Repair and jobbing shops ask us for one universal knee milling machine that replaces a separate upright mill and a separate horizontal mill.
We plan 200 a year in the middle price class: cost matters, but so do stiffness and long life.

1. It has an upright and a horizontal spindle, and neither is lifted off to use the other. Customers' tools have 7:24 tapers: size 40 with an M16 drawbar upright, size 50 with an M24 drawbar horizontal. Their long arbors are supported on a 42 mm collar.
2. Horizontal spindle: 65 rpm or slower to 1500 rpm or faster, no step above 1.6 to 1, and 600 N m at the slowest speed. Upright spindle: 110 rpm or slower to 2800 rpm or faster.
3. The upright spindle tilts at least 60 degrees to either side. Its reach adjusts by at least 400 mm and it drills at least 120 mm deep. Power drilling at 2 kN must stop at a set depth and survive a jammed drill.
4. Table: at least 1400 x 320 mm, for 400 kg, with 18 mm T-slots 80 mm apart.
5. Travel: at least 1000 mm along, 250 mm across, 350 mm up.
6. Power feed in all three directions; contouring is not needed. It works against 8 kN along and across, lifts the loaded table, and reaches 1200 mm/min along. Climb milling along the table: up to 3 kN.
7. The operator can also make these three movements by hand from the front, in the directions of ISO 447, with 100 N at most and the table empty. Position is read to 0.01 mm.
8. Flood coolant, at least 30 litres, collected and reused.
9. Supply 400 V, 50 Hz, three-phase. After an emergency stop or an opened cutter guard, nothing restarts by itself.
10. At most 3 tonnes, and 2.75 m high.
11. We are a machine-tool builder. There is no money for press dies or permanent moulds, and our vices do not hold wide castings.

The designer's answer:

**Two spindles over one table**

I start with the spindles, because they fix the frame. One choice is a single horizontal spindle with an angle head on its nose. The same gear train would then have to reach 2800 rpm, and the 195 mm final wheel would run at 29 m/s on straight hobbed teeth. It would also leave me without a drilling stroke. So I use two spindles with two motors. The horizontal one lies in the column. The upright one sits in a head on a ram, and the ram slides on a turret on top of the column.

The arbor needs a support in front of the horizontal nose. A separate overarm would want the space that the turret takes. Instead I hang the arbor support on the ram's tail and turn the turret half round for arbor work. With the ram set for the longest reach over the table, this leaves 323 mm between nose and support. The price is a few minutes of changeover.

**Torque at 57 rpm**

A variable-speed motor with one fixed ratio is tempting. But a 3000 rpm motor that must reach 1500 rpm at the spindle allows only 2:1, so it would need 300 N m. A 4 kW, 1440 rpm motor gives 26.5 N m, so I gear it down. Four sliding pairs, three more and a final 35:65 pair give twelve speeds from 57 to 1690 rpm, with no step above 1.43. At the slowest, 26.5 x 25.24 x 0.94 = 629 N m.

The slow pair carries most of its group. Its 17-tooth pinion sees 79.5 N m / 21.25 mm = 3.7 kN, which is about 205 MPa at the tooth root over 24 mm of width. At the 10 mm of the other sliding pairs it would be near 500 MPa, so among them only this pair is wide. Each shift passes through 2 mm of neutral.

The size 50 taper sets the spindle: 80 mm in the front taper roller bearing, with the socket still 52 mm wide inside it. 8 kN at the nose, 61 mm ahead of the bearing's middle, bends it with 12 MPa.

**A head that works lying on its side**

A gearbox in an oil bath would lose its oil level at 60 degrees of tilt. I use a four-step V-belt and a back gear that is oiled through a nipple. The belt alone spans 676 to 3319 rpm. The back gear divides that by 7.26, down to 93 rpm. The 3.7 kW motor stands behind the spindle and leaves the drawbar free.

The quill is 105 mm across and moves 140 mm. Its power feed gives 0.04, 0.075 or 0.14 mm a turn. At the depth nut the quill pushes a trip rod down 2 mm, and a spring throws the feed gear out. A cone clutch on the quill pinion should slip at about 2.4 kN, which covers the jammed drill.

**One servo for three directions**

Three servos would allow contouring, which nobody asks for, and would mean three motors and three drives. A feed shaft from the spindle gearbox would stop with that spindle, and the upright one has its own motor. So one 1.5 kW servo sits in the knee, and a sliding pinion connects it to one axis at a time.

The servo's 7.16 N m becomes 19.1 N m behind the 18:48 belt, and a slip hub there lets go at 18 N m. With 20 to 25 percent efficiency through gears and trapezoidal screws, I expect 12.4 kN along, 22.1 kN across and 24.4 kN up before it slips. Knee, saddle, table and a 400 kg load come to about 1450 kg, or 14.2 kN. The lift screw's lead angle is only 3 degrees, so it holds the knee by itself.

For the table I compare a turning screw with a turning nut. A turning screw puts the handwheel on the table's end. Even with the smallest table and travel allowed, that is up to 1.2 m off to one side. I fix the screw to the table and turn the nut in the saddle, so the handwheel stays in front of the operator. At slip force the screw's M20 ends see 12.4 kN / 277 mm² = 45 MPa, plus their tightening.

A second nut in the same sleeve is pushed toward the first by an eccentric, which takes up the backlash for climb milling. Table and cross screws are left-hand, so clockwise moves the table right and the saddle away.

**Ways and castings**

Knee and saddle run on box ways with keep plates, and the table on a 55 degree dovetail. At 1200 mm of travel the table's centre stands 50 mm outside the 1100 mm saddle. Only 750 mm of the table still lies on the saddle, and the dovetail must hold its far end down, with at least 0.5 kN for a centred load.

Column, knee, saddle and table are GJL-300 iron, sand-cast and stress-relieved. At 200 a year, wooden patterns suit them, and cores give rooms for oil, pump and gears. Speed panel, troughs and arbor support are too wide for the vice, so they get all their faces and holes in one clamping on five axes. Doors, cabinet and most sheet covers are cut by laser and folded on the brake where needed. The gears of the spindle drives and the servo feed are 16MnCr5, turned, hobbed or milled, and case-hardened. Screws are C45, and their nuts CuSn12 bronze.

The base is the coolant sump. Troughs on the table's ends catch the coolant, and a hose returns it. I buy motors, bearings, belts, slip hub, glass scales, readout, pumps and switchgear.

**Building it**

The base is levelled, then takes pump, column and lift post. The column's gears wait in their room while the shafts are pushed through them. The speed panel goes on as a unit with levers and forks. The knee is built on the bench and lowered onto its ways, followed by saddle, table, turret and ram. The head is also built on the bench, then bolted on and trammed. Cabinet, pendant and wiring come last.

**Check against the brief**

1. Upright taper 40 with an M16 drawbar, horizontal taper 50 with M24, and both spindles stay on: met. The arbor bush takes the 42 mm collar.
2. Speeds: met, 57 to 1690 rpm and 93 to 3319 rpm. Torque: 629 N m calculated, to be tested.
3. Tilt 90 degrees each way, reach 450 mm, stroke 140 mm: met. Depth trip and clutch: to be tested. Large drills need more than 2 kN and must be fed with the knee.
4. Table 1600 x 360 mm with three 18 mm slots at 80 mm: met. 400 kg at the ends of travel: to be tested.
5. Travels 1200, 290 and 400 mm: met. At the top, the table passes less than 8 mm under the horizontal nose.
6. Feed 1369 mm/min along: met. Feed forces and climb milling depend on friction: to be tested.
7. Directions, with clockwise also lifting the knee: met. The scales read 0.005 mm: met. Raising about 1050 kg by 3 mm a turn takes 4.9 N m, or 25 N m at 20 percent efficiency. That is 88 N on the 280 mm crank: to be tested. The pull on the two handwheels isn't shown yet: I still have to work it out with the friction of ways and gibs.
8. Coolant 40 litres: met.
9. Supply, 400 V three-phase: met. One spindle with feed, pump and controls draws 13.1 A of the planned 16 A. But nothing keeps both spindles from running at once, which would take 20.9 A, so their contactors need an interlock before release. Stop button and guard switch break a self-holding contactor that feeds the other contactors' coils and the servo drive, so start must be pressed again: met for the stop button and the upright cutter. For the arbor's cutter it is missed, as the model has no guard there. On the arbor support a guard has no room in upright work, when the support comes within 18 mm of the column's back. On the column it stands in the quill's way at short reach. And a switch merely in series with the upright guard's would stop the upright spindle too while the arbor guard is put aside. Before release I must work out where this guard sits, where it goes in upright work, and a circuit that then lets the upright spindle run but never the arbor.
10. Height 2465 mm: met, though pulling the upright drawbar right out needs 2720 mm. Mass 2.5 to 2.7 tonnes by estimate: to be weighed.
11. No press dies or permanent moulds: met. Price class: not costed, which must be done before release. Stiffness and long life: not shown. The deflection at both spindle noses and the life of bearings and gears are still to be worked out.

Three more trade-offs remain. The turret turns 69 degrees one way and 244 the other, because the pendant post stands in its path. Only one axis feeds at a time. And renewing a head belt means taking off the motor and lifting the belt housing. The motor alone weighs 29 kg and stands above head height, so both must go by hoist. That need is missed, as the model has no lifting eyes on either. Before release I must work out where they sit, so that each part hangs level and the slings clear the fan cowl and the levers, and what load they and the metal round them bear.

design.py (build123d, millimetres) builds the pieces and their assembly, and ends with product, the parts list, where each made piece names the folder of its shop programs. Its other words: bodies: what moves as one, the first standing still; joins: how the copies of a body hold; joints: a tree, each at 0 in the pose drawn; stops: copies that meet at the end of a range; loops: pins that close a linkage; couples: gears, screws, belts and cables; followers: pushed along until they touch; springs: their two ends; cables: drawn only; order: each copy with the way it comes from, and how far; show: about six seconds of the product at work; pushed: stays until it is moved on; carries: the load of its use; yearly: how many are made in a year; spec: the ratings, loads, sizes and flows of such a product; drives: what moves each axis; tools: tool points with their payload; harnesses: wires and cables with their ends, holds and runs, cut to length; fills: oil, gas, sand, potting or vacuum in a vessel, not drawn. Part 1 of 12:

FILE: design.py
"""Universal knee milling machine: quill head on a swivelling ram, horizontal spindle in the column, one feed servo."""
import collections
import functools
import itertools
import math

from build123d import *

# Datum: x = 0 is the middle plane, y = 0 the column's way faces, z = 0 the floor. The large castings are dimensioned from it.

UP, DOWN, FRONT, BACK, RIGHT, LEFT = (0, 0, 1), (0, 0, -1), (0, -1, 0), (0, 1, 0), (1, 0, 0), (-1, 0, 0)
CUT = Mode.SUBTRACT
HERE = Location()


def on(x, y, z, way=UP, spin=0):
    """A seat: its z points along way, and on upright faces its y points up."""
    across = {RIGHT: BACK, LEFT: FRONT, BACK: LEFT}.get(way, RIGHT)
    return Plane((x, y, z), across, way).location * Rot(0, 0, spin)


def up(z, flip=False):
    """A step along a seat's axis; flip turns the piece over."""
    return Pos(0, 0, z) * Rot(180 * flip, 0, 0)


def spots(seat, pattern, z=0):
    return [seat * Pos(u, v, z) for u, v in pattern]


def point(seat, *offset):
    return list((seat * Pos(*offset or (0, 0, 0))).position)


def outward(seat, way=UP):
    """A direction of the seat, in the machine's frame."""
    return list((seat * Pos(*way)).position - seat.position)


def polar(radius, angle):
    return radius * math.cos(math.radians(angle)), radius * math.sin(math.radians(angle))


def circle(d, count, start=0):
    return [polar(d / 2, start + 360 * k / count) for k in range(count)]


def grid(wide, high, nx=2, ny=2):
    return [(wide * (i / (nx - 1) - 0.5) if nx > 1 else 0, high * (j / (ny - 1) - 0.5) if ny > 1 else 0) for j in range(ny) for i in range(nx)]


def meshed(spin, teeth, toward, mate, back=None, near=0):
    """The angle, close to near, at which a gear meshes with one that stands at spin. toward, back: where each sees the other."""
    angle = (toward + 180 if back is None else back) + 180 / mate - (spin - toward) * teeth / mate
    return angle + round((near - angle) * mate / 360) * 360 / mate


def clamp_nut_screw(d):
    return Rot(0, 0, -45) * on(d / 2 + 10, 0, 6, RIGHT)


# ---- Standards and fits
PITCH = {3: 0.5, 4: 0.7, 5: 0.8, 6: 1, 8: 1.25, 10: 1.5, 12: 1.75, 16: 2, 20: 2.5, 24: 3}
CLEAR = {3: 3.4, 4: 4.5, 5: 5.5, 6: 6.6, 8: 9, 10: 11, 12: 13.5, 16: 17.5, 20: 22}
CAP_HEAD = {3: 5.5, 4: 7, 5: 8.5, 6: 10, 8: 13, 10: 16, 12: 18, 16: 24}  # ISO 4762
HEXAGON = {6: (10, 4, 5.2), 8: (13, 5.3, 6.8), 10: (16, 6.4, 8.4), 12: (18, 7.5, 10.8), 16: (24, 10, 14.8), 20: (30, 12.5, 18)}  # flats, head, nut
KEYS = {6: (6, 3.5, 2.8), 8: (7, 4, 3.3), 20: (12, 7.5, 4.9)}  # DIN 6885 by width: height, depth in the shaft, in the hub
T_BOLTS = {12: (14, 22, 8, 11), 16: (18, 28, 10, 14)}  # DIN 787 by thread: slot, the head's square and height; the slot's lips
KEY_LENGTH, SOCKET_LONG = 20, 24
BEARINGS = {6009: (45, 75, 16), 6204: (20, 47, 14), 6205: (25, 52, 15), 6206: (30, 62, 16),
            7010: (50, 80, 16), 30212: (60, 110, 23.75), 30216: (80, 140, 28.25), 51104: (20, 35, 10), 51107: (35, 52, 12), 81110: (50, 70, 14)}
FEED_SPLINE, INPUT_SPLINE, THIRD_SPLINE, QUILL_SPLINE = (21, 25, 5), (26, 30, 6), (32, 36, 6), (28, 32, 7)  # ISO 14: minor, major, tooth
PRESS, RUN, SPLINE_PLAY, SPLINE_CHAMFER = 0.02, 0.05, 0.12, 0.5
DRIVE_FIT, HEAVY_DRIVE_FIT, BUSH_CLOSING = 0.05, 0.08, 0.04  # where the fit alone holds, under and over 50 across; a bush's bore closes as it is pressed in
DRAFT, CORE_PRINT, CAST_STOCK = math.tan(math.radians(1)), 40, 3
GASKET, GASKET_GAP = 1, 0.8
O_RING, O_RING_GROOVE, O_RING_AT = (12, 2.5), 3.3, -10  # ISO 3601: bore and cord; the groove's width and place
DETENT_NOSE, DETENT_PRELOAD, DETENT_ROOT = 8.2, 0.3, 6.65  # from the rod's axis
DOVETAIL = 1 / math.tan(math.radians(55))
GIB, GIB_TAPER, WAY_PLAY = 8, 1 / 100, 0.03

# ---- Base and tray
BASE_HALF, BASE_Y, BASE_TOP, SUMP_TOP = 325, (-555, 570), 160, 138
FORK_POCKETS, FORK_POCKET_HIGH = ((-465, -320), (350, 495)), 42
BASE_SEAT = up(BASE_TOP)
LEVELLERS = [(x, y) for y in (-520, 535) for x in (-290, 290)]
STRAINERS = [(-215, -240), (215, -240)]
SUMP_GLASS, SUMP_DRAIN = on(BASE_HALF - 2, -175, 76, RIGHT), on(BASE_HALF - 2, -180, 36, RIGHT)
PUMP_SEAT, PUMP_HOLES = on(0, 270, BASE_TOP), circle(115, 4, 45)
TRAY_THICK, TRAY_BACK, TRAY_GAP, TRAY_JOINT, TRAY_SEAM, TRAY_OPENING = 2, 100, 208, -495, 1, 272
TRAY_FOLDS = ((318, -548, BASE_TOP), (592, -752, 220), (625, -785, 240))  # half width, front, height
TRAY_HOLES = [(x, y) for y in (-400, -70) for x in (-295, 295)]

# ---- Column and horizontal spindle
COLUMN_HALF, SHOULDER_Y, COLUMN_BACK, COLUMN_TOP, COLUMN_WALL = 195, 105, 570, 1612, 22
WAY_HALF, WAY_THICK, WAY_TOP, NECK_HALF = 147, 30, 1568, 112
FOOT_HIGH, FOOT_HOLES = 35, [(x, y) for y in (150, 340, 530) for x in (-224, 224)]
FOOT_HALF, FOOT_FRONT, FOOT_DOWELS = 250, SHOULDER_Y + 10, [(-224, 245), (224, 435)]
RELIEF_HALF, RELIEF_DEEP, RELIEF_TOP = 72, 3, 1345
GEAR_ROOM_Y, GEAR_ROOM_Z = (130, 520), (965, 1565)
SPINDLE_Z, NOSE_Y = 1443, -45
MAIN_MODULE, FINAL_MODULE, FINAL_TEETH = 2.5, 3, (35, 65)
QUAD_TEETH = ((23, 69), (35, 57), (43, 49), (29, 63))  # sliding on the input shaft, fixed on the second
TRIPLE_TEETH = ((17, 77), (41, 53), (67, 27))  # fixed on the second shaft, sliding on the third
THIRD_Z = SPINDLE_Z - FINAL_MODULE * sum(FINAL_TEETH) / 2
SECOND_Z = THIRD_Z - MAIN_MODULE * sum(TRIPLE_TEETH[0]) / 2
INPUT_Z = SECOND_Z - MAIN_MODULE * sum(QUAD_TEETH[0]) / 2
INPUT_AXIS, SECOND_AXIS, THIRD_AXIS = (on(0, 0, z, BACK, 90) for z in (INPUT_Z, SECOND_Z, THIRD_Z))
SPINDLE_AXIS = on(0, 0, SPINDLE_Z, BACK, meshed(90, FINAL_TEETH[0], 90, FINAL_TEETH[1], near=105))
FINAL_Y, FINAL_WIDE, BULL_HUB, BULL_KEY = 140, 35, (96, 60), (20, 56)
SLOW_HUB, SLOW_KEY_ANGLES = (80, 28), (0, 120, 240)  # of the wheel with 77 teeth
TRIPLE_Y, TRIPLE_STEP, TRIPLE_WIDE, QUAD_Y, QUAD_WIDE = 180, 26, 24, 340, 20  # the slow pair has teeth over its whole width
GEAR_FACE, NEUTRAL = 10, 2  # the teeth of the other pairs; one pair is so far out of mesh before the next comes in
QUAD_STEP = 2 * GEAR_FACE + NEUTRAL
TRIPLE_PLACES = list(itertools.accumulate((TRIPLE_Y, TRIPLE_WIDE + GEAR_FACE + NEUTRAL, QUAD_STEP)))  # of the cluster's front face
TRIPLE_RANGE = (TRIPLE_PLACES[0] - TRIPLE_PLACES[1], TRIPLE_PLACES[2] - TRIPLE_PLACES[1])
TRIPLE_AT, QUAD_AT = THIRD_AXIS * up(TRIPLE_PLACES[1]), INPUT_AXIS * up(QUAD_Y + QUAD_STEP)
SECOND_GEARS_Y = [TRIPLE_PLACES[k] + (k + 1) * TRIPLE_STEP for k in (1, 2)] + [QUAD_Y + k * QUAD_STEP for k in (0, 2, 5, 7)]
INPUT_SPLINE_Y = (QUAD_Y - 10, QUAD_Y + 7 * QUAD_STEP + 2)
FRONT_BEARING_Y, REAR_BEARING_Y, INPUT_BEARING_Y, END_FLOAT = 112, 522, 525, 0.15  # each plug and cap stands so far off its bearing
REAR_BEARING_END, FRONT_SHOULDER_Y = REAR_BEARING_Y + BEARINGS[6206][2], FRONT_BEARING_Y - END_FLOAT
FRONT_PLUG_D, FRONT_PLUG_HEAD, FRONT_PLUG_SKIRT = 80, 16, (66, 56, 12)  # the skirt's outside, inside and tight length
BEARING_CAPS, BEARING_CAP_HOLES = [on(0, COLUMN_BACK, z, BACK) for z in (SECOND_Z, THIRD_Z)], circle(85, 4, 45)
CAP_FLANGE, CAP_SPIGOT = (100, 12), COLUMN_BACK - REAR_BEARING_END - END_FLOAT  # the caps above the oil are bedded in flange sealant
MOTOR_SPIGOT_D, SPIGOT_CORD, SPIGOT_RING_AT = 90, 3, -12  # the motor ring, which reaches under it, carries an O-ring
FRONT_CAP, FRONT_CAP_HOLES = on(0, 0, SPINDLE_Z, FRONT), circle(162, 6)
REAR_CAP, REAR_CAP_HOLES, REAR_CONE_Y = on(0, COLUMN_BACK, SPINDLE_Z, BACK), circle(130, 4, 45), 540
MAIN_MOTOR, MOTOR_RING, MAIN_MOTOR_HOLES = on(0, COLUMN_BACK, INPUT_Z, BACK), 15, circle(215, 4, 45)  # IEC 112 B5
MOTOR_SPIGOT, MOTOR_SEAL_AT = COLUMN_BACK - INPUT_BEARING_Y - BEARINGS[6009][2] - END_FLOAT, -16
OIL_RETURNS = [(FRONT_CAP * Pos(0, -76, 0), 5, GEAR_ROOM_Y[0] + 1), (REAR_CAP * Pos(0, -61, 0), 14, 72)]  # under each spindle bearing: pocket's depth, drilling's
RETURN_POCKET = (6, (-5, 14), 5)
PANEL_Y, PANEL_Z = 355, 1241
SPEED_PANEL, PANEL_THICK, PANEL_CHAMFER, PANEL_BOSS_D = on(COLUMN_HALF, PANEL_Y, PANEL_Z, RIGHT), 15, 3, 45
PANEL_HOLES = [p for p in grid(388, 552, 3, 3) if p != (0, 0)]
PANEL_HALF, PANEL_WINDOW, DOOR_WINDOW = (206, 291), (182, 260), (145, 315)
SPEED_PLATE_Z = 1317
SPEED_PLATE, SPEED_PLATE_HOLES = SPEED_PANEL * Pos(0, SPEED_PLATE_Z - PANEL_Z, PANEL_THICK), grid(304, 348)
SHIFT_X, SHIFT_Y, SHIFT_Z, SHIFT_CRANK = 222, (246, 427), 1257, 42
TRIPLE_NOTCHES = [y + (SLOW_HUB[1] + 2 * TRIPLE_STEP) / 2 for y in TRIPLE_PLACES]
QUAD_NOTCHES = [SHIFT_Y[1] + (k - 1.5) * QUAD_STEP for k in range(4)]
TRIPLE_LEAN, QUAD_LEAN = (math.degrees(math.asin(off / SHIFT_CRANK)) for off in (TRIPLE_NOTCHES[1] - SHIFT_Y[0], QUAD_STEP / 2))
FORK_ROD_X, FORK_ROD_Z, FORK_HALF = 128, (THIRD_Z + INPUT_Z) / 2, 11.9
FORKS = [on(FORK_ROD_X, TRIPLE_NOTCHES[1], FORK_ROD_Z, FRONT), on(FORK_ROD_X, QUAD_NOTCHES[1], FORK_ROD_Z, FRONT) * up(0, True)]
FORK_ENDS = [191] + [y for notches in (TRIPLE_NOTCHES, QUAD_NOTCHES) for y in (notches[0] - FORK_HALF, notches[-1] + FORK_HALF)] + [489]  # faces of the three lugs
PANEL_ROD = on(0, FORK_ROD_Z - PANEL_Z, FORK_ROD_X - COLUMN_HALF, RIGHT)
PANEL_BOSSES, SHIFT_BOSS = spots(HERE, [(y - PANEL_Y, SHIFT_Z - PANEL_Z) for y in SHIFT_Y], SHIFT_X - COLUMN_HALF), 51
COLUMN_GLASS, COLUMN_DRAIN, COLUMN_FILLER = (on(-COLUMN_HALF, y, z, LEFT) for y, z in ((300, 1025), (200, 974), (200, 1500)))
OIL_PUMP_Y, PUMP_THROW, ECCENTRIC_Y = 235, 3, (228, 254)
OIL_PUMP, OIL_PUMP_HOLES = on(-70, OIL_PUMP_Y, INPUT_Z, RIGHT), grid(44, 0, 2, 1)
PIPE_CLAMP = on(-165, OIL_PUMP_Y + 12, 1400, RIGHT)
# The pump feeds a gallery in a rib under the roof. Drillings from above, plugged, lead from it to the small ends of both spindle
# bearings' rollers and to the bull gear: seat, diameter and lower end of each, the inlet first
SPINDLE_GALLERY, GALLERY_RIB = on(0, COLUMN_BACK, 1560, BACK), (12, 1549)
GALLERY_DROPS = [(on(0, y, COLUMN_TOP - sunk), d, z) for y, sunk, d, z in ((260, 14, 6.1, 1547), (36, 0, 3, 1503), (155, 26, 3, 1547), (511, 26, 3, 1489))]
DOOR_Y, DOOR_Z, DOOR_SIZE, DOOR_FRAME, DOOR_DEEP, SHEET = 358, 565, (356, 710), 36, 20, 1.5
DOOR_SEATS, DOOR_FRAME_HOLES = [on(COLUMN_HALF, DOOR_Y, DOOR_Z, RIGHT), on(-COLUMN_HALF, DOOR_Y, DOOR_Z, LEFT, 180)], grid(322, 670)
HINGE_OUT, HINGE_Z, DOOR_GAP, LOCK_IN = 7, (-280, 280), 2, 50
COOLANT_COCK, COCK_BALL = on(-165, SHOULDER_Y, 1475, FRONT), 52
COLUMN_ELBOW = on(-162, SHOULDER_Y, 295, FRONT)
COOLANT_RISER, RISER_PORT = (-161, 150), on(-155, 150, 420, DOWN)  # drilled up a corner rib
COLUMN_EYES, COLUMN_CABLE_HOLE = grid(270, 0, 2, 1), on(0, COLUMN_BACK, 250, BACK)

# ---- Knee and feed gearbox
KNEE_HALF, KNEE_FRONT, KNEE_BOTTOM, KNEE_SKIRT, KNEE_WALL = 202, -760, 525, 366, 20
KNEE_WAY_HALF, KNEE_WAY_Z, GUIDE_HALF, GUIDE_TOP, SLIDE_PLATE_Z = 232, (897, 927), 140, 960, 958
GUIDE_RELIEF = (4, 1)  # wide, deep
Z_RANGE, Y_RANGE, X_TRAVEL, LEAD = (-195, 205), (-128, 162), 1200, 6  # at the top the table passes 7 under the horizontal nose
KNEE_STOP = on(-56, RELIEF_DEEP, SLIDE_PLATE_Z + Z_RANGE[1] + 9, FRONT)
PARTITION_Y, WEB_Y, SHELF_Z = (-602, -582), (-420, -395), (735, 760)
KNEE_SIDE = [(KNEE_FRONT, KNEE_BOTTOM), (-45, KNEE_BOTTOM, 30), (-45, KNEE_SKIRT), (WAY_THICK, KNEE_SKIRT), (WAY_THICK, KNEE_WAY_Z[1]), (KNEE_FRONT, KNEE_WAY_Z[1])]
SLIDE_PLATE_HALF, SLIDE_PLATE_FRONT, GEAR_LID_HALF = 130, KNEE_FRONT + 8, (126, 72)
KNEE_EYES, KNEE_DRAIN = [(85, -592), (-85, -200)], on(-95, -715, 707, DOWN)
POST_Y, POST_PAD, POST_PAD_HALF, POST_TOP = -300, 178, 95, 504
POST_SEAT, POST_HOLES = on(0, POST_Y, POST_PAD), circle(152, 4, 45)
POST_D, POST_FLANGE, POST_BORES, WELL_FLOOR = 125, (176, 18), (84, 60), 31
LIFT_NUT, LIFT_NUT_HOLES = on(0, POST_Y, POST_TOP), circle(84, 3)
FEED_MODULE, FEED_WIDE, FEED_HUB = 2, 14, 24
SELECTOR_TEETH, X_TEETH, Y_TEETH, Z_TEETH, REDUCTION_TEETH = 44, 32, 61, 42, (18, 61)
TRANSFER_TEETH, IDLER_TEETH, CRANK_TEETH = 30, 41, 56
LIFT_BEVEL, X_BEVEL, X_BEVEL_FACE, FEED_PULLEYS = (3, 15, 56), (3, 24, 32), 14, (18, 48)
LIFT_BEVEL_FACE, KNEE_GEAR_SEAT_D, OIL_PINION_TEETH, OIL_PINION_WIDE, OIL_PINION_BORE = 25, 28, 18, 11.8, 14
# A clockwise turn by hand moves the knee 3 up, the saddle 6 away and the table 4.5 to the right, as in ISO 447
LEFT_HAND = {"left": True}  # the threads of the table screw and the cross screw
DIAL_STEP = 0.05  # from line to line on the dials; half of it on the knee's, which is the saddle's piece
SELECTOR_Z, Y_ANGLE, INPUT_ANGLE = 813, 33, -20
SPLINE_Z = SELECTOR_Z + SELECTOR_TEETH + X_TEETH
IDLER_Z = SPLINE_Z + TRANSFER_TEETH + IDLER_TEETH
CROSS_X, CROSS_Z = (a + b for a, b in zip((0, SELECTOR_Z), polar(SELECTOR_TEETH + Y_TEETH, Y_ANGLE)))
FEED_X, FEED_Z = (a + b for a, b in zip((0, SELECTOR_Z), polar(sum(REDUCTION_TEETH), INPUT_ANGLE)))
CRANK_X, FEED_BELT_CENTRES = -SELECTOR_TEETH - Z_TEETH, 167.6  # belt 608-8M
SPLINE_SPIN = meshed(0, SELECTOR_TEETH, 90, X_TEETH)
IDLER_SPIN = meshed(SPLINE_SPIN, TRANSFER_TEETH, 90, IDLER_TEETH)
CRANK_SPIN = meshed(0, SELECTOR_TEETH, 180, Z_TEETH, near=-89)
LIFT_SPIN = meshed(CRANK_SPIN, CRANK_TEETH, 0, TRANSFER_TEETH)
SELECTOR_AXIS, SPLINE_AXIS = on(0, KNEE_FRONT, SELECTOR_Z, FRONT), on(0, KNEE_FRONT, SPLINE_Z, FRONT, SPLINE_SPIN)
CROSS_SEAT, CRANK_SEAT = on(CROSS_X, KNEE_FRONT, CROSS_Z, FRONT), on(CRANK_X, KNEE_FRONT, SELECTOR_Z, FRONT)
CROSS_AXIS, CRANK_AXIS = CROSS_SEAT * Rot(0, 0, meshed(0, SELECTOR_TEETH, Y_ANGLE, Y_TEETH, near=-105)), CRANK_SEAT * Rot(0, 0, CRANK_SPIN)
FEED_AXIS = on(FEED_X, KNEE_FRONT, FEED_Z, FRONT, meshed(0, REDUCTION_TEETH[1], INPUT_ANGLE, REDUCTION_TEETH[0]))
LIFT_PINION_AXIS = on(0, POST_Y, SELECTOR_Z, FRONT, LIFT_SPIN)
LIFT_AXIS = on(0, POST_Y, SELECTOR_Z, DOWN, meshed(LIFT_SPIN, LIFT_BEVEL[1], -90, LIFT_BEVEL[2], 90))
SELECT_STEP, SELECT_DEPTH, REDUCTION_DEPTH, PULLEY_DEPTH, LIFT_GEAR_Y = 30, -87, -143, -211, -421  # the gears' rear faces, from the knee's front; the lift gear's is its y
SLIP_HUB_Z, SLIP_WEB, SLIP_TORQUE = (-222, -177), (-196, -188), 18  # the feed pulley slips at so many N m
SERVO_SEAT, SERVO_HOLES = on(FEED_X, PARTITION_Y[0], FEED_Z - FEED_BELT_CENTRES, FRONT), circle(145, 4, 45)
SERVO_TAKE_UP, SERVO_BAR_THICK, SERVO_BAR_BOSS = 5, 8, (12.5, 19)  # the servo slides so far each way to tension the belt
SERVO_BARS = spots(SERVO_SEAT, [(u, 0) for u, v in SERVO_HOLES[:2]], PARTITION_Y[0] - PARTITION_Y[1])
SERVO_BAR_HOLES, BELT_FLANGE = [(0, v) for u, v in SERVO_HOLES[1:3]], 3
FEED_ROD, SPLINE_END, SELECTOR_END = on(134, KNEE_FRONT, 785, FRONT), -726, -174
FEED_CLIPS, FEED_CLIP_GROOVE = [FEED_AXIS * up(REDUCTION_DEPTH - 19), SPLINE_AXIS * up(SPLINE_END - 1)], (49.5, 1.9)
FLANGE_HOLES, SELECTOR_CAP_HOLES = circle(66, 3, 30), circle(57, 3, 30)
MOTOR_COVER, MOTOR_COVER_HOLES = on(0, KNEE_FRONT, 621, FRONT), grid(382, 158)
BELT_COVER, BELT_COVER_HOLES = on(KNEE_HALF, -355, 640, RIGHT), grid(325, 160, 3)
GEAR_COVER_Y, GEAR_COVER_Z = -660, 779
GEAR_COVER_HALF, GEAR_COVER_THICK, COVER_CHAMFER, LEVER_BOSS_D, GEAR_WINDOW = (88, 67), 12, 2, 37, (68, (-46, 58))
GEAR_COVERS, GEAR_COVER_HOLES = [on(KNEE_HALF, GEAR_COVER_Y, GEAR_COVER_Z, RIGHT), on(-KNEE_HALF, GEAR_COVER_Y, GEAR_COVER_Z, LEFT)], grid(156, 112)
GEAR_LID, GEAR_LID_HOLES = on(0, -678, SLIDE_PLATE_Z - 8), grid(232, 100)
KNEE_GLASS, KNEE_FILLER = on(-163, KNEE_FRONT, 757, FRONT), Pos(0, 10, GEAR_COVER_THICK)
FEED_LEVER_Y = KNEE_FRONT - SELECT_DEPTH - FEED_WIDE - 6
FEED_FORK = FEED_ROD * up(KNEE_FRONT - FEED_LEVER_Y)
FEED_ROD_PIN = on(0, 0, -111, RIGHT)
OIL_PINION_SEAT = on(0, FEED_LEVER_Y + 5.9, SELECTOR_Z - SELECTOR_TEETH - OIL_PINION_TEETH, BACK)  # on the fork's rear face
OIL_PINION = OIL_PINION_SEAT * up(0.1) * Rot(0, 0, 180 - meshed(0, SELECTOR_TEETH, -90, OIL_PINION_TEETH))
SHIFTERS = [on(SHIFT_X, SHIFT_Y[0], SHIFT_Z, RIGHT, TRIPLE_LEAN), on(SHIFT_X, SHIFT_Y[1], SHIFT_Z, RIGHT, -QUAD_LEAN), on(226, FEED_LEVER_Y, 817, RIGHT)]
SHIFT_HUBS = [seat * Rot(0, 0, angle) for seat, angle in zip(SHIFTERS, (-48 - TRIPLE_LEAN, -72, -88))]
DETENTS = [seat * on(-DETENT_NOSE, 0, 0, RIGHT) for seat in FORKS] + [FEED_FORK * on(0, DETENT_NOSE, 0, FRONT)]
SHIFT_CRANK_SCREW, SHIFT_HUB_SCREW = on(0, 17, 6, BACK), on(-17, 0, 18, LEFT)
KNEE_KEEPS = [on(side * 182, WAY_THICK, (KNEE_SKIRT + KNEE_WAY_Z[1]) / 2, BACK, 90 - 90 * side) for side in (1, -1)]
KNEE_KEEP_HOLES = grid(0, 500, 1, 5)
KNEE_LOCK = on(-KNEE_HALF, 15, 720, LEFT)
Y_STOP, Y_STOP_HOLES, Y_STOP_PIN = on(-208, KNEE_FRONT, 912, FRONT), grid(24, 0, 2, 1), on(-KNEE_HALF, -16, 885, LEFT)
CRANK_BRACKET, CRANK_BRACKET_HOLES, CRANK_SWITCH_HOLES = on(CRANK_X, KNEE_FRONT, 743, FRONT), [(-18, -12), (-18, 12)], grid(28, 0, 2, 1)
CRANK_SWITCH, CRANK_PLUNGER = CRANK_BRACKET * up(54), on(0, 48, 21, BACK)
JUNCTION_BOX, JUNCTION_HOLES = on(-KNEE_HALF, -430, 650, LEFT), grid(66, 90)
OILER, OILER_HOLES = on(-KNEE_HALF, -290, 605, LEFT), grid(100, 0, 2, 1)
MANIFOLD, MANIFOLD_HOLES, PIPE_PITCH = on(-KNEE_HALF, -50, 835, LEFT), grid(52, 0, 2, 1), 12
PIPE_START, PIPE_END = 6, point(OILER.inverse() * MANIFOLD, 0, -26, 0)
KNEE_GALLERY, KNEE_OIL_X, KNEE_OIL_Z = MANIFOLD * Pos(-PIPE_PITCH, 0, 0), 110, (420, 880)
LIFT_OIL_PORT, LIFT_OIL_X, WEB_GALLERY, WEB_END = MANIFOLD * Pos(PIPE_PITCH, 0, 0), -100, on(-KNEE_HALF, -410, SELECTOR_Z + 14, LEFT), 30
LIFT_DRIPS = [on(0, POST_Y - r, 850, DOWN) for r in (35, 70)]  # over the bevel wheel's dish, and over its teeth

# ---- Saddle and table
SADDLE_HALF, SADDLE_Y, SADDLE_Z, SADDLE_FOOT_HALF, SADDLE_ROOF = 550, (-632, -188), (950, 1076), 292, 965
TABLE_LONG, TABLE_WIDE, TABLE_TOP, TABLE_X, TABLE_Y = 1600, 360, 1166, 35, -368
X_RANGE = (-X_TRAVEL / 2 - TABLE_X, X_TRAVEL / 2 - TABLE_X)
SLOT_PITCH, TABLE_WAY_HALF, TABLE_WAY_DEEP = 80, 125, 26
CHANNEL_HALF, CHANNEL_FLOOR = 87, 978
SCREW_Z = IDLER_Z + IDLER_TEETH + TRANSFER_TEETH
TABLE_AT = on(TABLE_X, TABLE_Y, SADDLE_Z[1])
TROUGH_LONG, TROUGH_Z, TROUGH_HOLES = 430, (9, 86), [(-130, 36), (0, 36), (130, 36)]
TABLE_ENDS = [TABLE_AT * Rot(0, 0, angle) * Pos(TABLE_LONG / 2, 0, 0) for angle in (0, 180)]
SCREW_HALF, BRACKET_THICK = 975, 40
SCREW_END = SCREW_HALF + BRACKET_THICK + 26
BRACKET_SEAT, BRACKET_HOLES = Pos(SCREW_HALF + BRACKET_THICK / 2 - TABLE_LONG / 2, 0, TROUGH_Z[0]), grid(0, 90, 1, 2)
TROUGH_DRAIN = on(45, TABLE_WIDE / 2, 36, BACK, 65)
TROUGH_LINK_D, TROUGH_LINKS = 12, [(-95, 31), (95, 31)]  # two drillings through the table drain the left trough into the right
TROUGH_SEALS, TROUGH_SEAL_SEAT = spots(on(0, 0, 0, RIGHT), TROUGH_LINKS + TROUGH_HOLES) + spots(BRACKET_SEAT, BRACKET_HOLES), (18, 2)  # an O-ring round each hole
WHEEL_X, WHEEL_ANGLE = 383, -20
SECOND_PINION_X = WHEEL_X - polar(2 * TRANSFER_TEETH, WHEEL_ANGLE)[0]
PINION_SPIN = meshed(IDLER_SPIN, IDLER_TEETH, 90, TRANSFER_TEETH)
SLEEVE_SPIN = meshed(PINION_SPIN, X_BEVEL[1], 0, X_BEVEL[2], 180, near=90)
SECOND_PINION_SPIN = meshed(180 - SLEEVE_SPIN, X_BEVEL[2], 0, X_BEVEL[1], 180)
X_PINIONS = [on(0, TABLE_Y, SCREW_Z, FRONT, PINION_SPIN), on(SECOND_PINION_X, TABLE_Y, SCREW_Z, FRONT, SECOND_PINION_SPIN)]
X_WHEELS = [on(0, TABLE_Y, SCREW_Z, RIGHT, SLEEVE_SPIN), on(SECOND_PINION_X, TABLE_Y, SCREW_Z, LEFT, 180 - SLEEVE_SPIN)]
WHEEL_SEAT = on(WHEEL_X, SADDLE_Y[0], SCREW_Z + polar(2 * TRANSFER_TEETH, WHEEL_ANGLE)[1], FRONT)
WHEEL_AXIS = WHEEL_SEAT * Rot(0, 0, meshed(SECOND_PINION_SPIN, TRANSFER_TEETH, WHEEL_ANGLE, TRANSFER_TEETH, near=-85))
DIAL_AT, HUB_AT, SHAFT_END, WHEEL_D = 21, 55, 122, 190
JOURNAL_AT, DIAL_KEY_AT, CLUTCH_FLOOR, CLUTCH_FACE, CLUTCH_DOG, CLUTCH_SPRING = 29, 37, 45, 50, (8, 4), 24
CLUTCH_STROKE, DIAL_WIDE = HUB_AT - CLUTCH_FACE, 20
HAND_AXES = [CRANK_AXIS, CROSS_AXIS, WHEEL_AXIS]
WHEEL_GRIP = Pos(WHEEL_D / 2 - 9, 0, SHAFT_END - HUB_AT + 7)
TRANSFER_Y = TABLE_Y - 58
IDLER_AXIS, TABLE_SCREW = on(0, TRANSFER_Y, IDLER_Z, FRONT, IDLER_SPIN), on(TABLE_X, TABLE_Y, SCREW_Z, RIGHT)
LUG_Y, LUG_HOLES, CROSS_NUT_HOLES = (-452, -355), [(-30, -372), (106, -372), (106, -437), (68, -437)], circle(54, 6, 90)
LUG_DOWELS = [(10, -372), (106, -404)]  # they carry the cross feed's thrust
CROSS_NUT = on(CROSS_X, LUG_Y[1], CROSS_Z, BACK)
SADDLE_KEEPS = [on(side * 264, sum(SADDLE_Y) / 2, KNEE_WAY_Z[0], DOWN, 90 + 90 * side) for side in (1, -1)]
SADDLE_KEEP_HOLES = grid(0, 380, 1, 4)
SADDLE_LOCK = on(SADDLE_FOOT_HALF, -500, 912, RIGHT)
TABLE_LOCKS = [on(x, SADDLE_Y[0], 1063, FRONT) for x in (-245, 245)]
TABLE_PIN = 96
WIPERS = [on(0, SADDLE_Y[0], KNEE_WAY_Z[1], FRONT), on(0, SADDLE_Y[1], KNEE_WAY_Z[1], BACK)]
WIPER_HOLES = [(side * u, v) for side in (-1, 1) for u, v in ((244, -14), (205, 11), (122, 44))]
SADDLE_COVER, SADDLE_COVER_THICK, SADDLE_COVER_HOLES = on(0, SADDLE_Y[0], 1035, FRONT), 12, grid(120, 0, 2, 1)
KNOB_X, KNOB_Z, KNOB_CAM, KNOB_THROW, KNOB_TIGHT = 218, 995, 13, 1, 45
BACKLASH_KNOB, KNOB_SCREW, KNOB_REACH = on(KNOB_X, SADDLE_Y[0], KNOB_Z, FRONT), on(0, -17, 24, FRONT), TABLE_Y - SADDLE_Y[0]
YOKE, YOKE_HALF, YOKE_THICK = on(KNOB_X, TABLE_Y, SCREW_Z, RIGHT), 32, 26
YOKE_TRAVEL = KNOB_THROW * math.sin(math.radians(KNOB_TIGHT))
COLLAR_WIDE, TAKE_UP_ANGLES = 22, (0, 120, 240)
TAKE_UP_X = round(KNOB_X - YOKE_THICK / 2 - YOKE_TRAVEL - BEARINGS[81110][2] - COLLAR_WIDE / 2, 1)
TAKE_UP, TAKE_UP_DOWELS = X_WHEELS[0] * up(TAKE_UP_X), [Rot(0, 0, angle) * on(42.5, 0, 0, RIGHT) for angle in TAKE_UP_ANGLES]
TAKE_UP_ENDS, TAKE_UP_SLOT = (-12, 44), (5.05, 6.5)  # the nut's ends from its dowels; half the width and length of their slots
NUT_DOWELS = [on(0, 36.5, 52, BACK), on(0, -36.5, 52, FRONT)]  # through bevel wheel, sleeve and table nut
SLEEVE_END, WHEEL_FACE, NUT_THREAD, WHEEL_SCREW, SLEEVE_WALL = 17, 30, (34, 44), on(36, 0, 52, RIGHT), (62, 84)  # from the bevel gears' apex
SADDLE_OIL_X, SADDLE_OIL_Y, GALLERY_Z = 186, (TABLE_Y - 165, TABLE_Y + 165), (960, 1040)
OIL_PORTS = [on(side * SADDLE_OIL_X, SADDLE_Y[1], GALLERY_Z[0], BACK) for side in (-1, 1)]
CROSS_GALLERY, BUSH_GALLERY = on(-SADDLE_HALF, SADDLE_OIL_Y[1], GALLERY_Z[1], LEFT), on(SADDLE_HALF, TABLE_Y - 100, SCREW_Z - 10, RIGHT)
DRIPS_X = (0, 199, round(SECOND_PINION_X))  # over the screw, the yoke's bearing and the hand pinion
BUSH_RISER = on(SADDLE_OIL_X, BUSH_GALLERY.position.Y, KNEE_WAY_Z[1], DOWN)  # its gallery oils the handwheel's journal and both pinion bushes
SADDLE_DRILLINGS = [(CROSS_GALLERY, 6, SADDLE_HALF + DRIPS_X[2] + 8), (BUSH_GALLERY, 5, SADDLE_HALF + 20), (BUSH_RISER, 3, BUSH_GALLERY.position.Z - KNEE_WAY_Z[1])]
DRIP_HOLES, DRIP_END = [on(x, SADDLE_Y[1], GALLERY_Z[1], BACK) for x in DRIPS_X], on(0, 16, 37, FRONT)
DRIP_PIPES = [on(x, TABLE_Y - out, GALLERY_Z[1]) for x, out in zip(DRIPS_X, (0, 0, 42))]
NUT_OIL_HOLE, SADDLE_EYES = on(CROSS_X, -400, CROSS_Z), [(-480, TABLE_Y - 40), (480, TABLE_Y - 40)]
X_STOP_D, X_STOP_DEEP = 20, 22
X_STOP_PINS = [on(side * (SCREW_HALF - (X_TRAVEL + X_STOP_D) / 2), TABLE_Y, CHANNEL_FLOOR) for side in (1, -1)]

# ---- Limit switches and scales, in the order X, Y, Z
DOG_SLOT_Z, DOG_BASE, DOG_HIGH, DOG_LEAD = 36, 7, 18, 24  # the lead: from a dog's screw to the plunger at the hard stop
PLUNGER_D, PLUNGER_PITCH, PLUNGER_REACH, PLUNGER_STROKE = 6, 8, 38, 4  # a dog presses its plunger by 3; the contact opens at 2, 5 before the hard stop
LIMIT_HIGH, LIMIT_TRACKS = 46, (DOG_SLOT_Z, DOG_SLOT_Z, 22)  # the middle between a switch's two plungers, above its foot
Y_SWITCH_Y, Z_SWITCH_Z = -318, 590
LIMIT_SWITCHES = [on(0, -601, SADDLE_Z[1], UP, 180), on(-SADDLE_FOOT_HALF, Y_SWITCH_Y, 828, RIGHT), on(-KNEE_HALF, 37, Z_SWITCH_Z, LEFT, -90)]
LIMIT_HOLES = [(-22, 18), (22, 18)]
PLUNGER_SEATS = [[on(0, -PLUNGER_REACH, track + side * PLUNGER_PITCH / 2, FRONT) for side in (-1, 1)] for track in LIMIT_TRACKS]
LIMIT_PLUNGERS = [switch * seat for switch, seats in zip(LIMIT_SWITCHES, PLUNGER_SEATS) for seat in seats]
SWITCH_HOOD_HOLES = grid(112, 0, 2, 1)
Y_SWITCH_PLATE, SIDE_HOLES = on(-SADDLE_FOOT_HALF, Y_SWITCH_Y, 922, LEFT), grid(36, 0, 2, 1)
DOG_SHELF, DOG_SHELF_HOLES = on(-KNEE_HALF, Y_SWITCH_Y + sum(Y_RANGE) / 2, 750, LEFT), grid(240, 0, 2, 1)
DOG_RAIL, DOG_RAIL_HOLES = on(-172, SHOULDER_Y, Z_SWITCH_Z + sum(Z_RANGE) / 2, FRONT), grid(0, 400, 1, 2)
X_DOGS = [TABLE_AT * on(side * (X_TRAVEL / 2 + DOG_LEAD), -TABLE_WIDE / 2, DOG_SLOT_Z, FRONT, 90 - 90 * side) for side in (-1, 1)]
Y_DOGS = [on(side * ((Y_RANGE[1] - Y_RANGE[0]) / 2 + DOG_LEAD), 25, SADDLE_FOOT_HALF - KNEE_HALF - LIMIT_TRACKS[1], BACK, 90 + 90 * side) for side in (-1, 1)]  # on the shelf
Z_DOGS = [on(-52, side * ((Z_RANGE[1] - Z_RANGE[0]) / 2 + DOG_LEAD), 15, UP, 90 * side) for side in (-1, 1)]  # on the rail
DOGS = X_DOGS + [DOG_SHELF * seat for seat in Y_DOGS] + [DOG_RAIL * seat for seat in Z_DOGS]
SCALE_LENGTHS, SCALE_ENDS, READER_DROP, READER_HOLES = (1240, 320, 420), 138, 23, grid(40, 0, 2, 1)
SCALE_REBATE = (7, 59)  # deep and high, along the back of the table: its scale passes 4.5 before the knee's stop screw
READERS = [on(0, SADDLE_Y[1] - SCALE_REBATE[0], 1091, BACK), on(KNEE_HALF, -285, 791, RIGHT), on(COLUMN_HALF, 107, 780, RIGHT, -90)]
SCALES = [seat * Pos(shift, READER_DROP, 0) for seat, shift in zip(READERS, (-TABLE_X, sum(Y_RANGE) / 2, -sum(Z_RANGE) / 2))]
SCALE_HOLES = [grid(length + 115, 0, 2, 1) for length in SCALE_LENGTHS]
READER_FOOT = Pos(0, -100, SCALE_REBATE[0])
READER_FEET = [READERS[0] * READER_FOOT, on(SADDLE_FOOT_HALF, -285, 922, RIGHT), READERS[2] * READER_FOOT]

# ---- Turret and ram
TURRET_Y, TURRET_R, TURRET_FLANGE, TURRET_BOLT_R, TURRET_SPIGOT = 335, 210, 1645, 180, (200, 14)
TURRET_SEAT, TURRET_RANGE, TURRET_BOLT_ANGLES = on(0, TURRET_Y, COLUMN_TOP), (-69, 244), (-16, 16, 164, 196)
TURRET_BOLTS = [TURRET_SEAT * Rot(0, 0, angle) * Pos(TURRET_BOLT_R, 0, 0) for angle in TURRET_BOLT_ANGLES]
TURRET_ENTRY_ANGLE, TURRET_ENTRY_D = 45, 44  # the bolts come up into their slot from the gear room
TURRET_ENTRY = TURRET_SEAT * Rot(0, 0, TURRET_ENTRY_ANGLE) * on(TURRET_BOLT_R, 0, GEAR_ROOM_Z[1] - COLUMN_TOP, DOWN)
RAM_HALF, RAM_Y, RAM_Z, RAM_NOSE_TOP, RAM_RANGE = 150, (-266, 828), (1678, 1842), 1896, (-150, 300)
RAM_WAY_HALF, RAM_WAY_DEEP, RAM_BOSSES = 100, 22, (95, 770)
RAM_PINION_Y, RAM_PINION_Z, RAM_PINION_TEETH = 62, 1640, 21
RAM_PINION = on(0, RAM_PINION_Y, RAM_PINION_Z, RIGHT, 90)
RACK_GAPS, RACK_HOLES = range(-49, 27), [(2 * math.pi * (gap + 0.5), 0) for gap in (-39, -7, 29)]
RACK_SEAT = on(0, RAM_PINION_Y, RAM_PINION_Z + RAM_PINION_TEETH + 18, DOWN, -90)
RAM_LOCKS, RAM_STOP_Y = [on(RAM_HALF, y, 1666, RIGHT) for y in (125, 480)], 250
RAM_STOP, RAM_STOP_SUNK = on(-RAM_HALF, RAM_STOP_Y, 1666, LEFT), 20
RAM_OILERS, RAM_OIL_Y = [on(x, 0, RAM_PINION_Z, FRONT) for x in (-133, 133)], 22
RAM_GIB_SIZE, RAM_LOCK_TIP = (8, 22), -35
RAM_GIB = on(RAM_WAY_HALF + WAY_PLAY, COLUMN_BACK / 2, RAM_Z[0], UP, 90) * Rot(55, 0, 0) * Pos(0, -18.2, 0)
SUPPORT_Y = (RAM_Y[1] - 90, RAM_Y[1])
SUPPORT_BOLT, SUPPORT_SUNK = on(RAM_HALF - 2, sum(SUPPORT_Y) / 2, 1632, RIGHT), 30
SUPPORT_OILER = on(0, sum(SUPPORT_Y) / 2, 1489)
ARBOR_BUSH_CLOSING = 0.07  # it closes by 0.04 to 0.06 as it is pressed in, which leaves a 42 collar 0.06 to 0.08 of play

# ---- Vertical head
QUILL_Y, QUILL_D, QUILL_Z, QUILL_STROKE, NOSE_Z = -432, 105, (1638, 1935), 140, 1619
WormGear = collections.namedtuple("WormGear", "module d starts teeth")
TILT_GEARING, FINE_GEARING, RATE_GEARING = WormGear(2.5, 23, 1, 37), WormGear(2, 16, 1, 24), WormGear(1.5, 12, 1, 28)
TILT_Y, TILT_Z, TILT_R, TILT_BOLT_R, TILT_RECESS, TILT_WHEEL_D, TILT_WHEEL_Z = -308, 1792, 103, 80, (100, 31), 93, (12, 30)
TILT_SEAT, TILT_BOLT_ANGLES = on(0, TILT_Y, TILT_Z, FRONT), (39, 141, 219, 321)
TILT_BOLTS = [TILT_SEAT * Rot(0, 0, angle) * Pos(TILT_BOLT_R, 0, 0) for angle in TILT_BOLT_ANGLES]
ADAPTOR_HOLES, ADAPTOR_STEP = grid(236, 160), -12
WORM_ANGLE, WORM_BUSH_AT, WORM_BUSH_THREAD = 21, 66.1, (30, 1.5)
TILT_WHEEL_SPIN, TILT_DOWELS, TILT_ENTRY_ANGLE = Rot(0, 0, WORM_ANGLE + 90 + 180 / TILT_GEARING.teeth), circle(85, 3, 90), 270
TILT_WORM = TILT_SEAT * Rot(0, 0, WORM_ANGLE) * on(0, (TILT_WHEEL_D + TILT_GEARING.d) / 2, sum(TILT_WHEEL_Z) / 2, RIGHT)
HEAD_HALF, HEAD_Y, HEAD_Z = 85, (-490, -358), (1642, 1946)
QUILL_AXIS = on(0, QUILL_Y, 0)
NOSE_SPIN = -48
NOSE_AXIS = QUILL_AXIS * Rot(0, 0, NOSE_SPIN)
NOSE_BEARINGS_Z, NOSE_NUT_Z, TOP_BEARING_Z, SPLINE_FOOT_Z = (1660, 1676), 1692, 1900, 1922
QUILL_PINION_Z, QUILL_PINION_TEETH, QUILL_PITCH_LINE, QUILL_GAPS = 1780, 18, 50, range(-3, 25)
QUILL_PINION = on(0, QUILL_Y + QUILL_PITCH_LINE + QUILL_PINION_TEETH, QUILL_PINION_Z, RIGHT, 180)
PINION_BOSSES, QUILL_HUB_AT, QUILL_PINION_END, QUILL_PINION_HALF = (-122, 112), 121.1, 149.2, 15
PINION_BUSH_HOLES, SPRING_CASE_HOLES = circle(58, 3, 30), circle(75, 2, 90)
QUILL_LEVER = Rot(0, 0, -95) * Pos(0, 0, 6) * Rot(0, 56, 0)  # in its hub
FINE_FEED = on(-68, HEAD_Y[0], 1812, FRONT)
WORM_BUSHES = [TILT_WORM * up(WORM_BUSH_AT), FINE_FEED]
FINE_DIAL, FINE_WHEEL, FINE_GRIP = FINE_FEED * up(4.1), FINE_FEED * up(46) * Rot(0, 0, -130), Pos(53, 0, 45)
FINE_DIAL_SCREW, FINE_WHEEL_SCREW = on(0, -16, 35, FRONT), on(-15, 0, 8, LEFT)
DEPTH_AXIS, DEPTH_LUGS, DEPTH_NUT_Z, STOP_HIGH = on(0, -520, 0), (1687, 1877), 1763, 24
QUILL_STOP = on(0, QUILL_Y - 51, DEPTH_LUGS[1] - STOP_HIGH / 2, FRONT)
QUILL_LOCK, LOCK_HANDLE = on(58, HEAD_Y[0], 1697, FRONT), Pos(0, 0, 16) * Rot(-62, 0, 0)
INDICATOR_ROD, INDICATOR_SCREW = on(96, -428, 1610), on(108, -428, 1680, RIGHT)
GUARD_PIVOT, GUARD_HOLES, GUARD_LUG = on(-101, -440, HEAD_Z[0]), [(0, -80), (0, -136), (0, -192)], 30
GUARD_SWITCH, GUARD_FLAT, SWITCH_STROKE = GUARD_PIVOT * on(0, 27, GUARD_LUG / 2, BACK), -22.5, 1.5
GEAR_CASE_HALF, GEAR_CASE_Y, GEAR_CASE_HOLES = 120, (-530, -330), grid(196, 170)
GEAR_CASE_SCREWS = spots(QUILL_AXIS * up(HEAD_Z[1] - 10, True), GEAR_CASE_HOLES)
BELT_CASE_HALF, BELT_CASE_Y, BELT_CASE_Z, BELT_FLOOR, BELT_CASE_EDGE = 145, (-550, -60), (2025, 2185), 2046, 5
BELT_CASE_HOLES = grid(206, 110)
BELT_CASE_SEAT, GEAR_CASE_DOWELS = QUILL_AXIS * up(BELT_CASE_Z[0]), spots(QUILL_AXIS, [(60, 88), (-60, -82)], HEAD_Z[1])
BELT_CASE_DOWELS, BACK_COVER_DOWELS, BACK_COVER_HOLES = [(104, 28), (-104, -28)], [(-80, 52), (80, -52)], grid(156, 144)
BACK_COVER_HALF, BACK_COVER_Y = 92, (-94, 170)  # the belt housing is open below, and lifts off over this cover for a change of belts
CHART_PLATE, CHART_HALF, HEAD_PLATE_THICK, CHART_HOLES = on(0, BELT_CASE_Y[0] + 1, 2078, FRONT), (112, 38), 3, grid(208, 60)
BACK_GEAR_TEETH, TIMING_TEETH, BACK_GEAR_WIDE, TIMING_WIDE = (20, 80), (27, 49), 14, 30  # belt 512-8M fits the gears' centres
COUNTER_AXIS = on(0, QUILL_Y + sum(BACK_GEAR_TEETH), 0)
COUNTER_BEARINGS_Z, BACK_PINION_Z, BACK_GEAR_Z, CLUTCH_Z, HUB_KEYS_Z = (1982, 2036), 2000, 2020, (2036, 2040.5), (2064, 2099)

COUNTER_BOSS_D, COUNTER_BOSS_TOP = 60, COUNTER_BEARINGS_Z[1] + BEARINGS[6204][2]  # on the back gear cover, round the upper bearing
COUNTER_KEY_ANGLES, HUB_BEARINGS_Z = (0, 180), (2120, 2172)
COUNTER_SPIN = Rot(0, 0, meshed(NOSE_SPIN, BACK_GEAR_TEETH[1], 90, BACK_GEAR_TEETH[0]))
RANGE_KNOB, RANGE_THROW, RANGE_SLEEVE_Z, RANGE_HOLES = on(GEAR_CASE_HALF - 2, -477, 1985, RIGHT), 9.5, 1969, circle(50, 3, 90)
RANGE_PIN_D = 6
RANGE_KNOB_SCREW, RANGE_DIMPLES = on(0, -17, 11, FRONT), [on(0, -13, -24, FRONT), on(0, 13, -24, BACK)]
RANGE_POINTER, RANGE_KNOB_DISH = (-16, -6), (34, 29.5)  # diameter and floor of the sunk face
CIRCLIPS_Z = (RANGE_SLEEVE_Z - 1.75, HUB_BEARINGS_Z[1] + BEARINGS[6009][2], HUB_BEARINGS_Z[0] - 1.75, TOP_BEARING_Z + BEARINGS[6009][2])
FEED_CRANK, FEED_CRANK_BOSS, FEED_CRANK_HANDLE, FEED_CRANK_SCREW = on(80, -280, 2003, RIGHT), 14, Pos(43, 0, 34), on(-16, 0, 24, LEFT)
HEAD_MOTOR_Y, PULLEY_Z, PULLEY_STEP, BELT_STEP = -190, 2082, 17, 1
PULLEY_STEPS, MOTOR_STEPS = (83, 120, 158, 189), (194, 164, 127, 90)  # pitch diameters; each pair takes belt XPA 932
BELT_RATIO, PULLEY_HIGH = PULLEY_STEPS[BELT_STEP] / MOTOR_STEPS[BELT_STEP], len(PULLEY_STEPS) * PULLEY_STEP
MOTOR_PLATE, MOTOR_PLATE_HOLES, HEAD_MOTOR_HOLES = on(0, HEAD_MOTOR_Y, BELT_CASE_Z[1]), grid(244, 0, 2, 1), circle(130, 4, 45)
MOTOR_PLATE_THICK = 15
MOTOR_HANDLE = Rot(0, 0, 48) * on(108, 0, MOTOR_PLATE_THICK / 2, RIGHT)  # on the motor plate
TOP_CAP_HOLES = circle(105, 3, 90)
LOUVRE_COVERS, LOUVRE_HOLES = [on(BELT_CASE_HALF, -280, 2115, RIGHT), on(-BELT_CASE_HALF, -280, 2115, LEFT)], grid(280, 0, 2, 1)
LOUVRE, LOUVRES_V, LOUVRE_CORNER = (108, 12, 5), (3, 33), 6  # long, wide, high
BRAKE_PIVOTS = [on(85, -490, BELT_CASE_Z[1], UP, 208), on(-85, -490, BELT_CASE_Z[1], UP, 282)]
DRUM_D, DRUM_HIGH, DRUM_NOTCH = 170, 17, (10, 5)  # the notch's width and depth
BRAKE_THICK, BRAKE_DROP, BRAKE_SWINGS = 16, 32.5, (4, 6)  # degrees from rest until the shoe bears, and until the pawl is home
BRAKE_ARMS = [Pos(BRAKE_PIVOTS[0].position) * up(-BRAKE_DROP), Pos(BRAKE_PIVOTS[1].position) * up(BRAKE_THICK - BRAKE_DROP) * Rot(0, 180, 0)]
BRAKE_DRUMS = [Rot(0, 0, -swing) * Pos(-DRUM_D / 2, QUILL_Y - BRAKE_PIVOTS[0].position.Y) for swing in BRAKE_SWINGS]  # the drum, as each arm meets it
BRAKE_PIN, BRAKE_STOP, BRAKE_SPRING = on(0, 0, BRAKE_THICK / 2, RIGHT), Pos(-17, -30, BRAKE_THICK / 2), on(25, -30, BRAKE_THICK / 2, RIGHT)
BRAKE_STOPS = [seat * BRAKE_STOP * up(0, k) * up(BRAKE_DROP - BRAKE_THICK / 2 - 26) for k, seat in enumerate(BRAKE_ARMS)]  # dowels that hang from the roof
RETURN_WIRE, RETURN_OUTER, RETURN_COILS, RETURN_FREE, RETURN_FITTED = 1, 10, 8, 40, 28
BRAKE_LEVERS = (15, 248, 130), (26, 115, 120)  # height, reach, drop
LEVER_GRIPS = [Plane((reach + drop / 4, 0, high - drop), BACK, (1, 0, -4)).location * up(-40) for high, reach, drop in BRAKE_LEVERS]

# ---- Quill feed: 0.04, 0.075 and 0.14 a turn. The feed shafts' z runs forward from the spindle
TAKE_OFF_MODULE, TAKE_OFF_TEETH, TAKE_OFF_X, TAKE_OFF_Z = 1.5, (28, 60), -60, (1940, 1947, 1957)  # the gear's underside, top and hub
TAKE_OFF_CENTRES = TAKE_OFF_MODULE * sum(TAKE_OFF_TEETH) / 2
TAKE_OFF_ANGLE = math.degrees(math.acos(TAKE_OFF_X / TAKE_OFF_CENTRES))
TAKE_OFF_SEAT = QUILL_AXIS * Pos(*polar(TAKE_OFF_CENTRES, TAKE_OFF_ANGLE))
TAKE_OFF_AXIS = TAKE_OFF_SEAT * Rot(0, 0, meshed(NOSE_SPIN, TAKE_OFF_TEETH[0], TAKE_OFF_ANGLE, TAKE_OFF_TEETH[1], near=25))
RATE_TEETH, LAY_TEETH, FINE_TEETH, RATE_WIDE, RATE_STEP = (33, 43, 23), (33, 23, 43), 45, 6, 14  # module 1
RATE_GEARS_Z, RATE_GROOVE = (-6, 2, 14), (8, 14)
LAY_GEARS_Z = [z + k * RATE_STEP for k, z in enumerate(RATE_GEARS_Z)]
LAY_ANGLE, RATE_ANGLE, FEED_ROOM = 122, 82.5, (-40, 48.1)
FINE_SEAT = FINE_FEED * up(HEAD_Y[0] - QUILL_Y)
FINE_AXIS, FINE_KEY_ANGLE = FINE_SEAT * Rot(0, 0, -90), meshed(RATE_ANGLE, LAY_TEETH[2], LAY_ANGLE + 180, FINE_TEETH, near=-90) + 90
FINE_GEAR = FINE_AXIS * Rot(0, 0, FINE_KEY_ANGLE)
LAY_AXIS = FINE_SEAT * Pos(*polar((LAY_TEETH[2] + FINE_TEETH) / 2, LAY_ANGLE)) * Rot(0, 0, RATE_ANGLE)
RATE_AXIS = LAY_AXIS * Pos((LAY_TEETH[0] + RATE_TEETH[0]) / 2, 0)
FINE_WORM_AT, RATE_WHEEL_AT, RATE_WORM_Z = QUILL_Y - QUILL_PINION.position.Y, round(QUILL_Y - TAKE_OFF_SEAT.position.Y, 1), round(RATE_AXIS.position.Z)
RATE_WHEEL_Z, QUILL_WHEEL_Z = (RATE_WHEEL_AT - 4, RATE_WHEEL_AT + 4), (FINE_FEED.position.X - 7, FINE_FEED.position.X + 7)
RATE_PLUG, RATE_WHEEL_SCREW = RATE_AXIS * up(-68, True), on(0, 15, -14, BACK)
RATE_ROD, RATE_THROW, RATE_CRANK_X, RATE_ROD_END = on(-64, QUILL_Y, 1988, FRONT), 18, -45.8, -192
RATE_SWING = math.degrees(math.asin(RATE_STEP / RATE_THROW))
RATE_CRANK = FEED_CRANK * up(RATE_CRANK_X - FEED_CRANK.position.X) * Rot(0, 0, RATE_SWING)
RATE_CRANK_SCREW, RATE_FORK_SCREW, RATE_NOTCH = on(16, 0, 6, RIGHT), on(0, -18, 15, FRONT), -114
DETENTS += [RATE_ROD * on(-DETENT_NOSE, 0, RATE_NOTCH, RIGHT), RANGE_KNOB * RANGE_DIMPLES[0] * up(0.2, True)]
FEED_COVER, FEED_COVER_HOLES = on(PINION_BOSSES[0], QUILL_Y, 1846, LEFT), [(46, -71), (-10, -71), (46, 70), (-48, 70), (-48, -12)]
OIL_NIPPLES = [on(-HEAD_HALF, QUILL_Y, 1706, LEFT), on(-105, HEAD_Y[1] - 5, 1898, BACK), on(1 - GEAR_CASE_HALF, -410, 2012, LEFT)]  # quill, feed gears, back gear
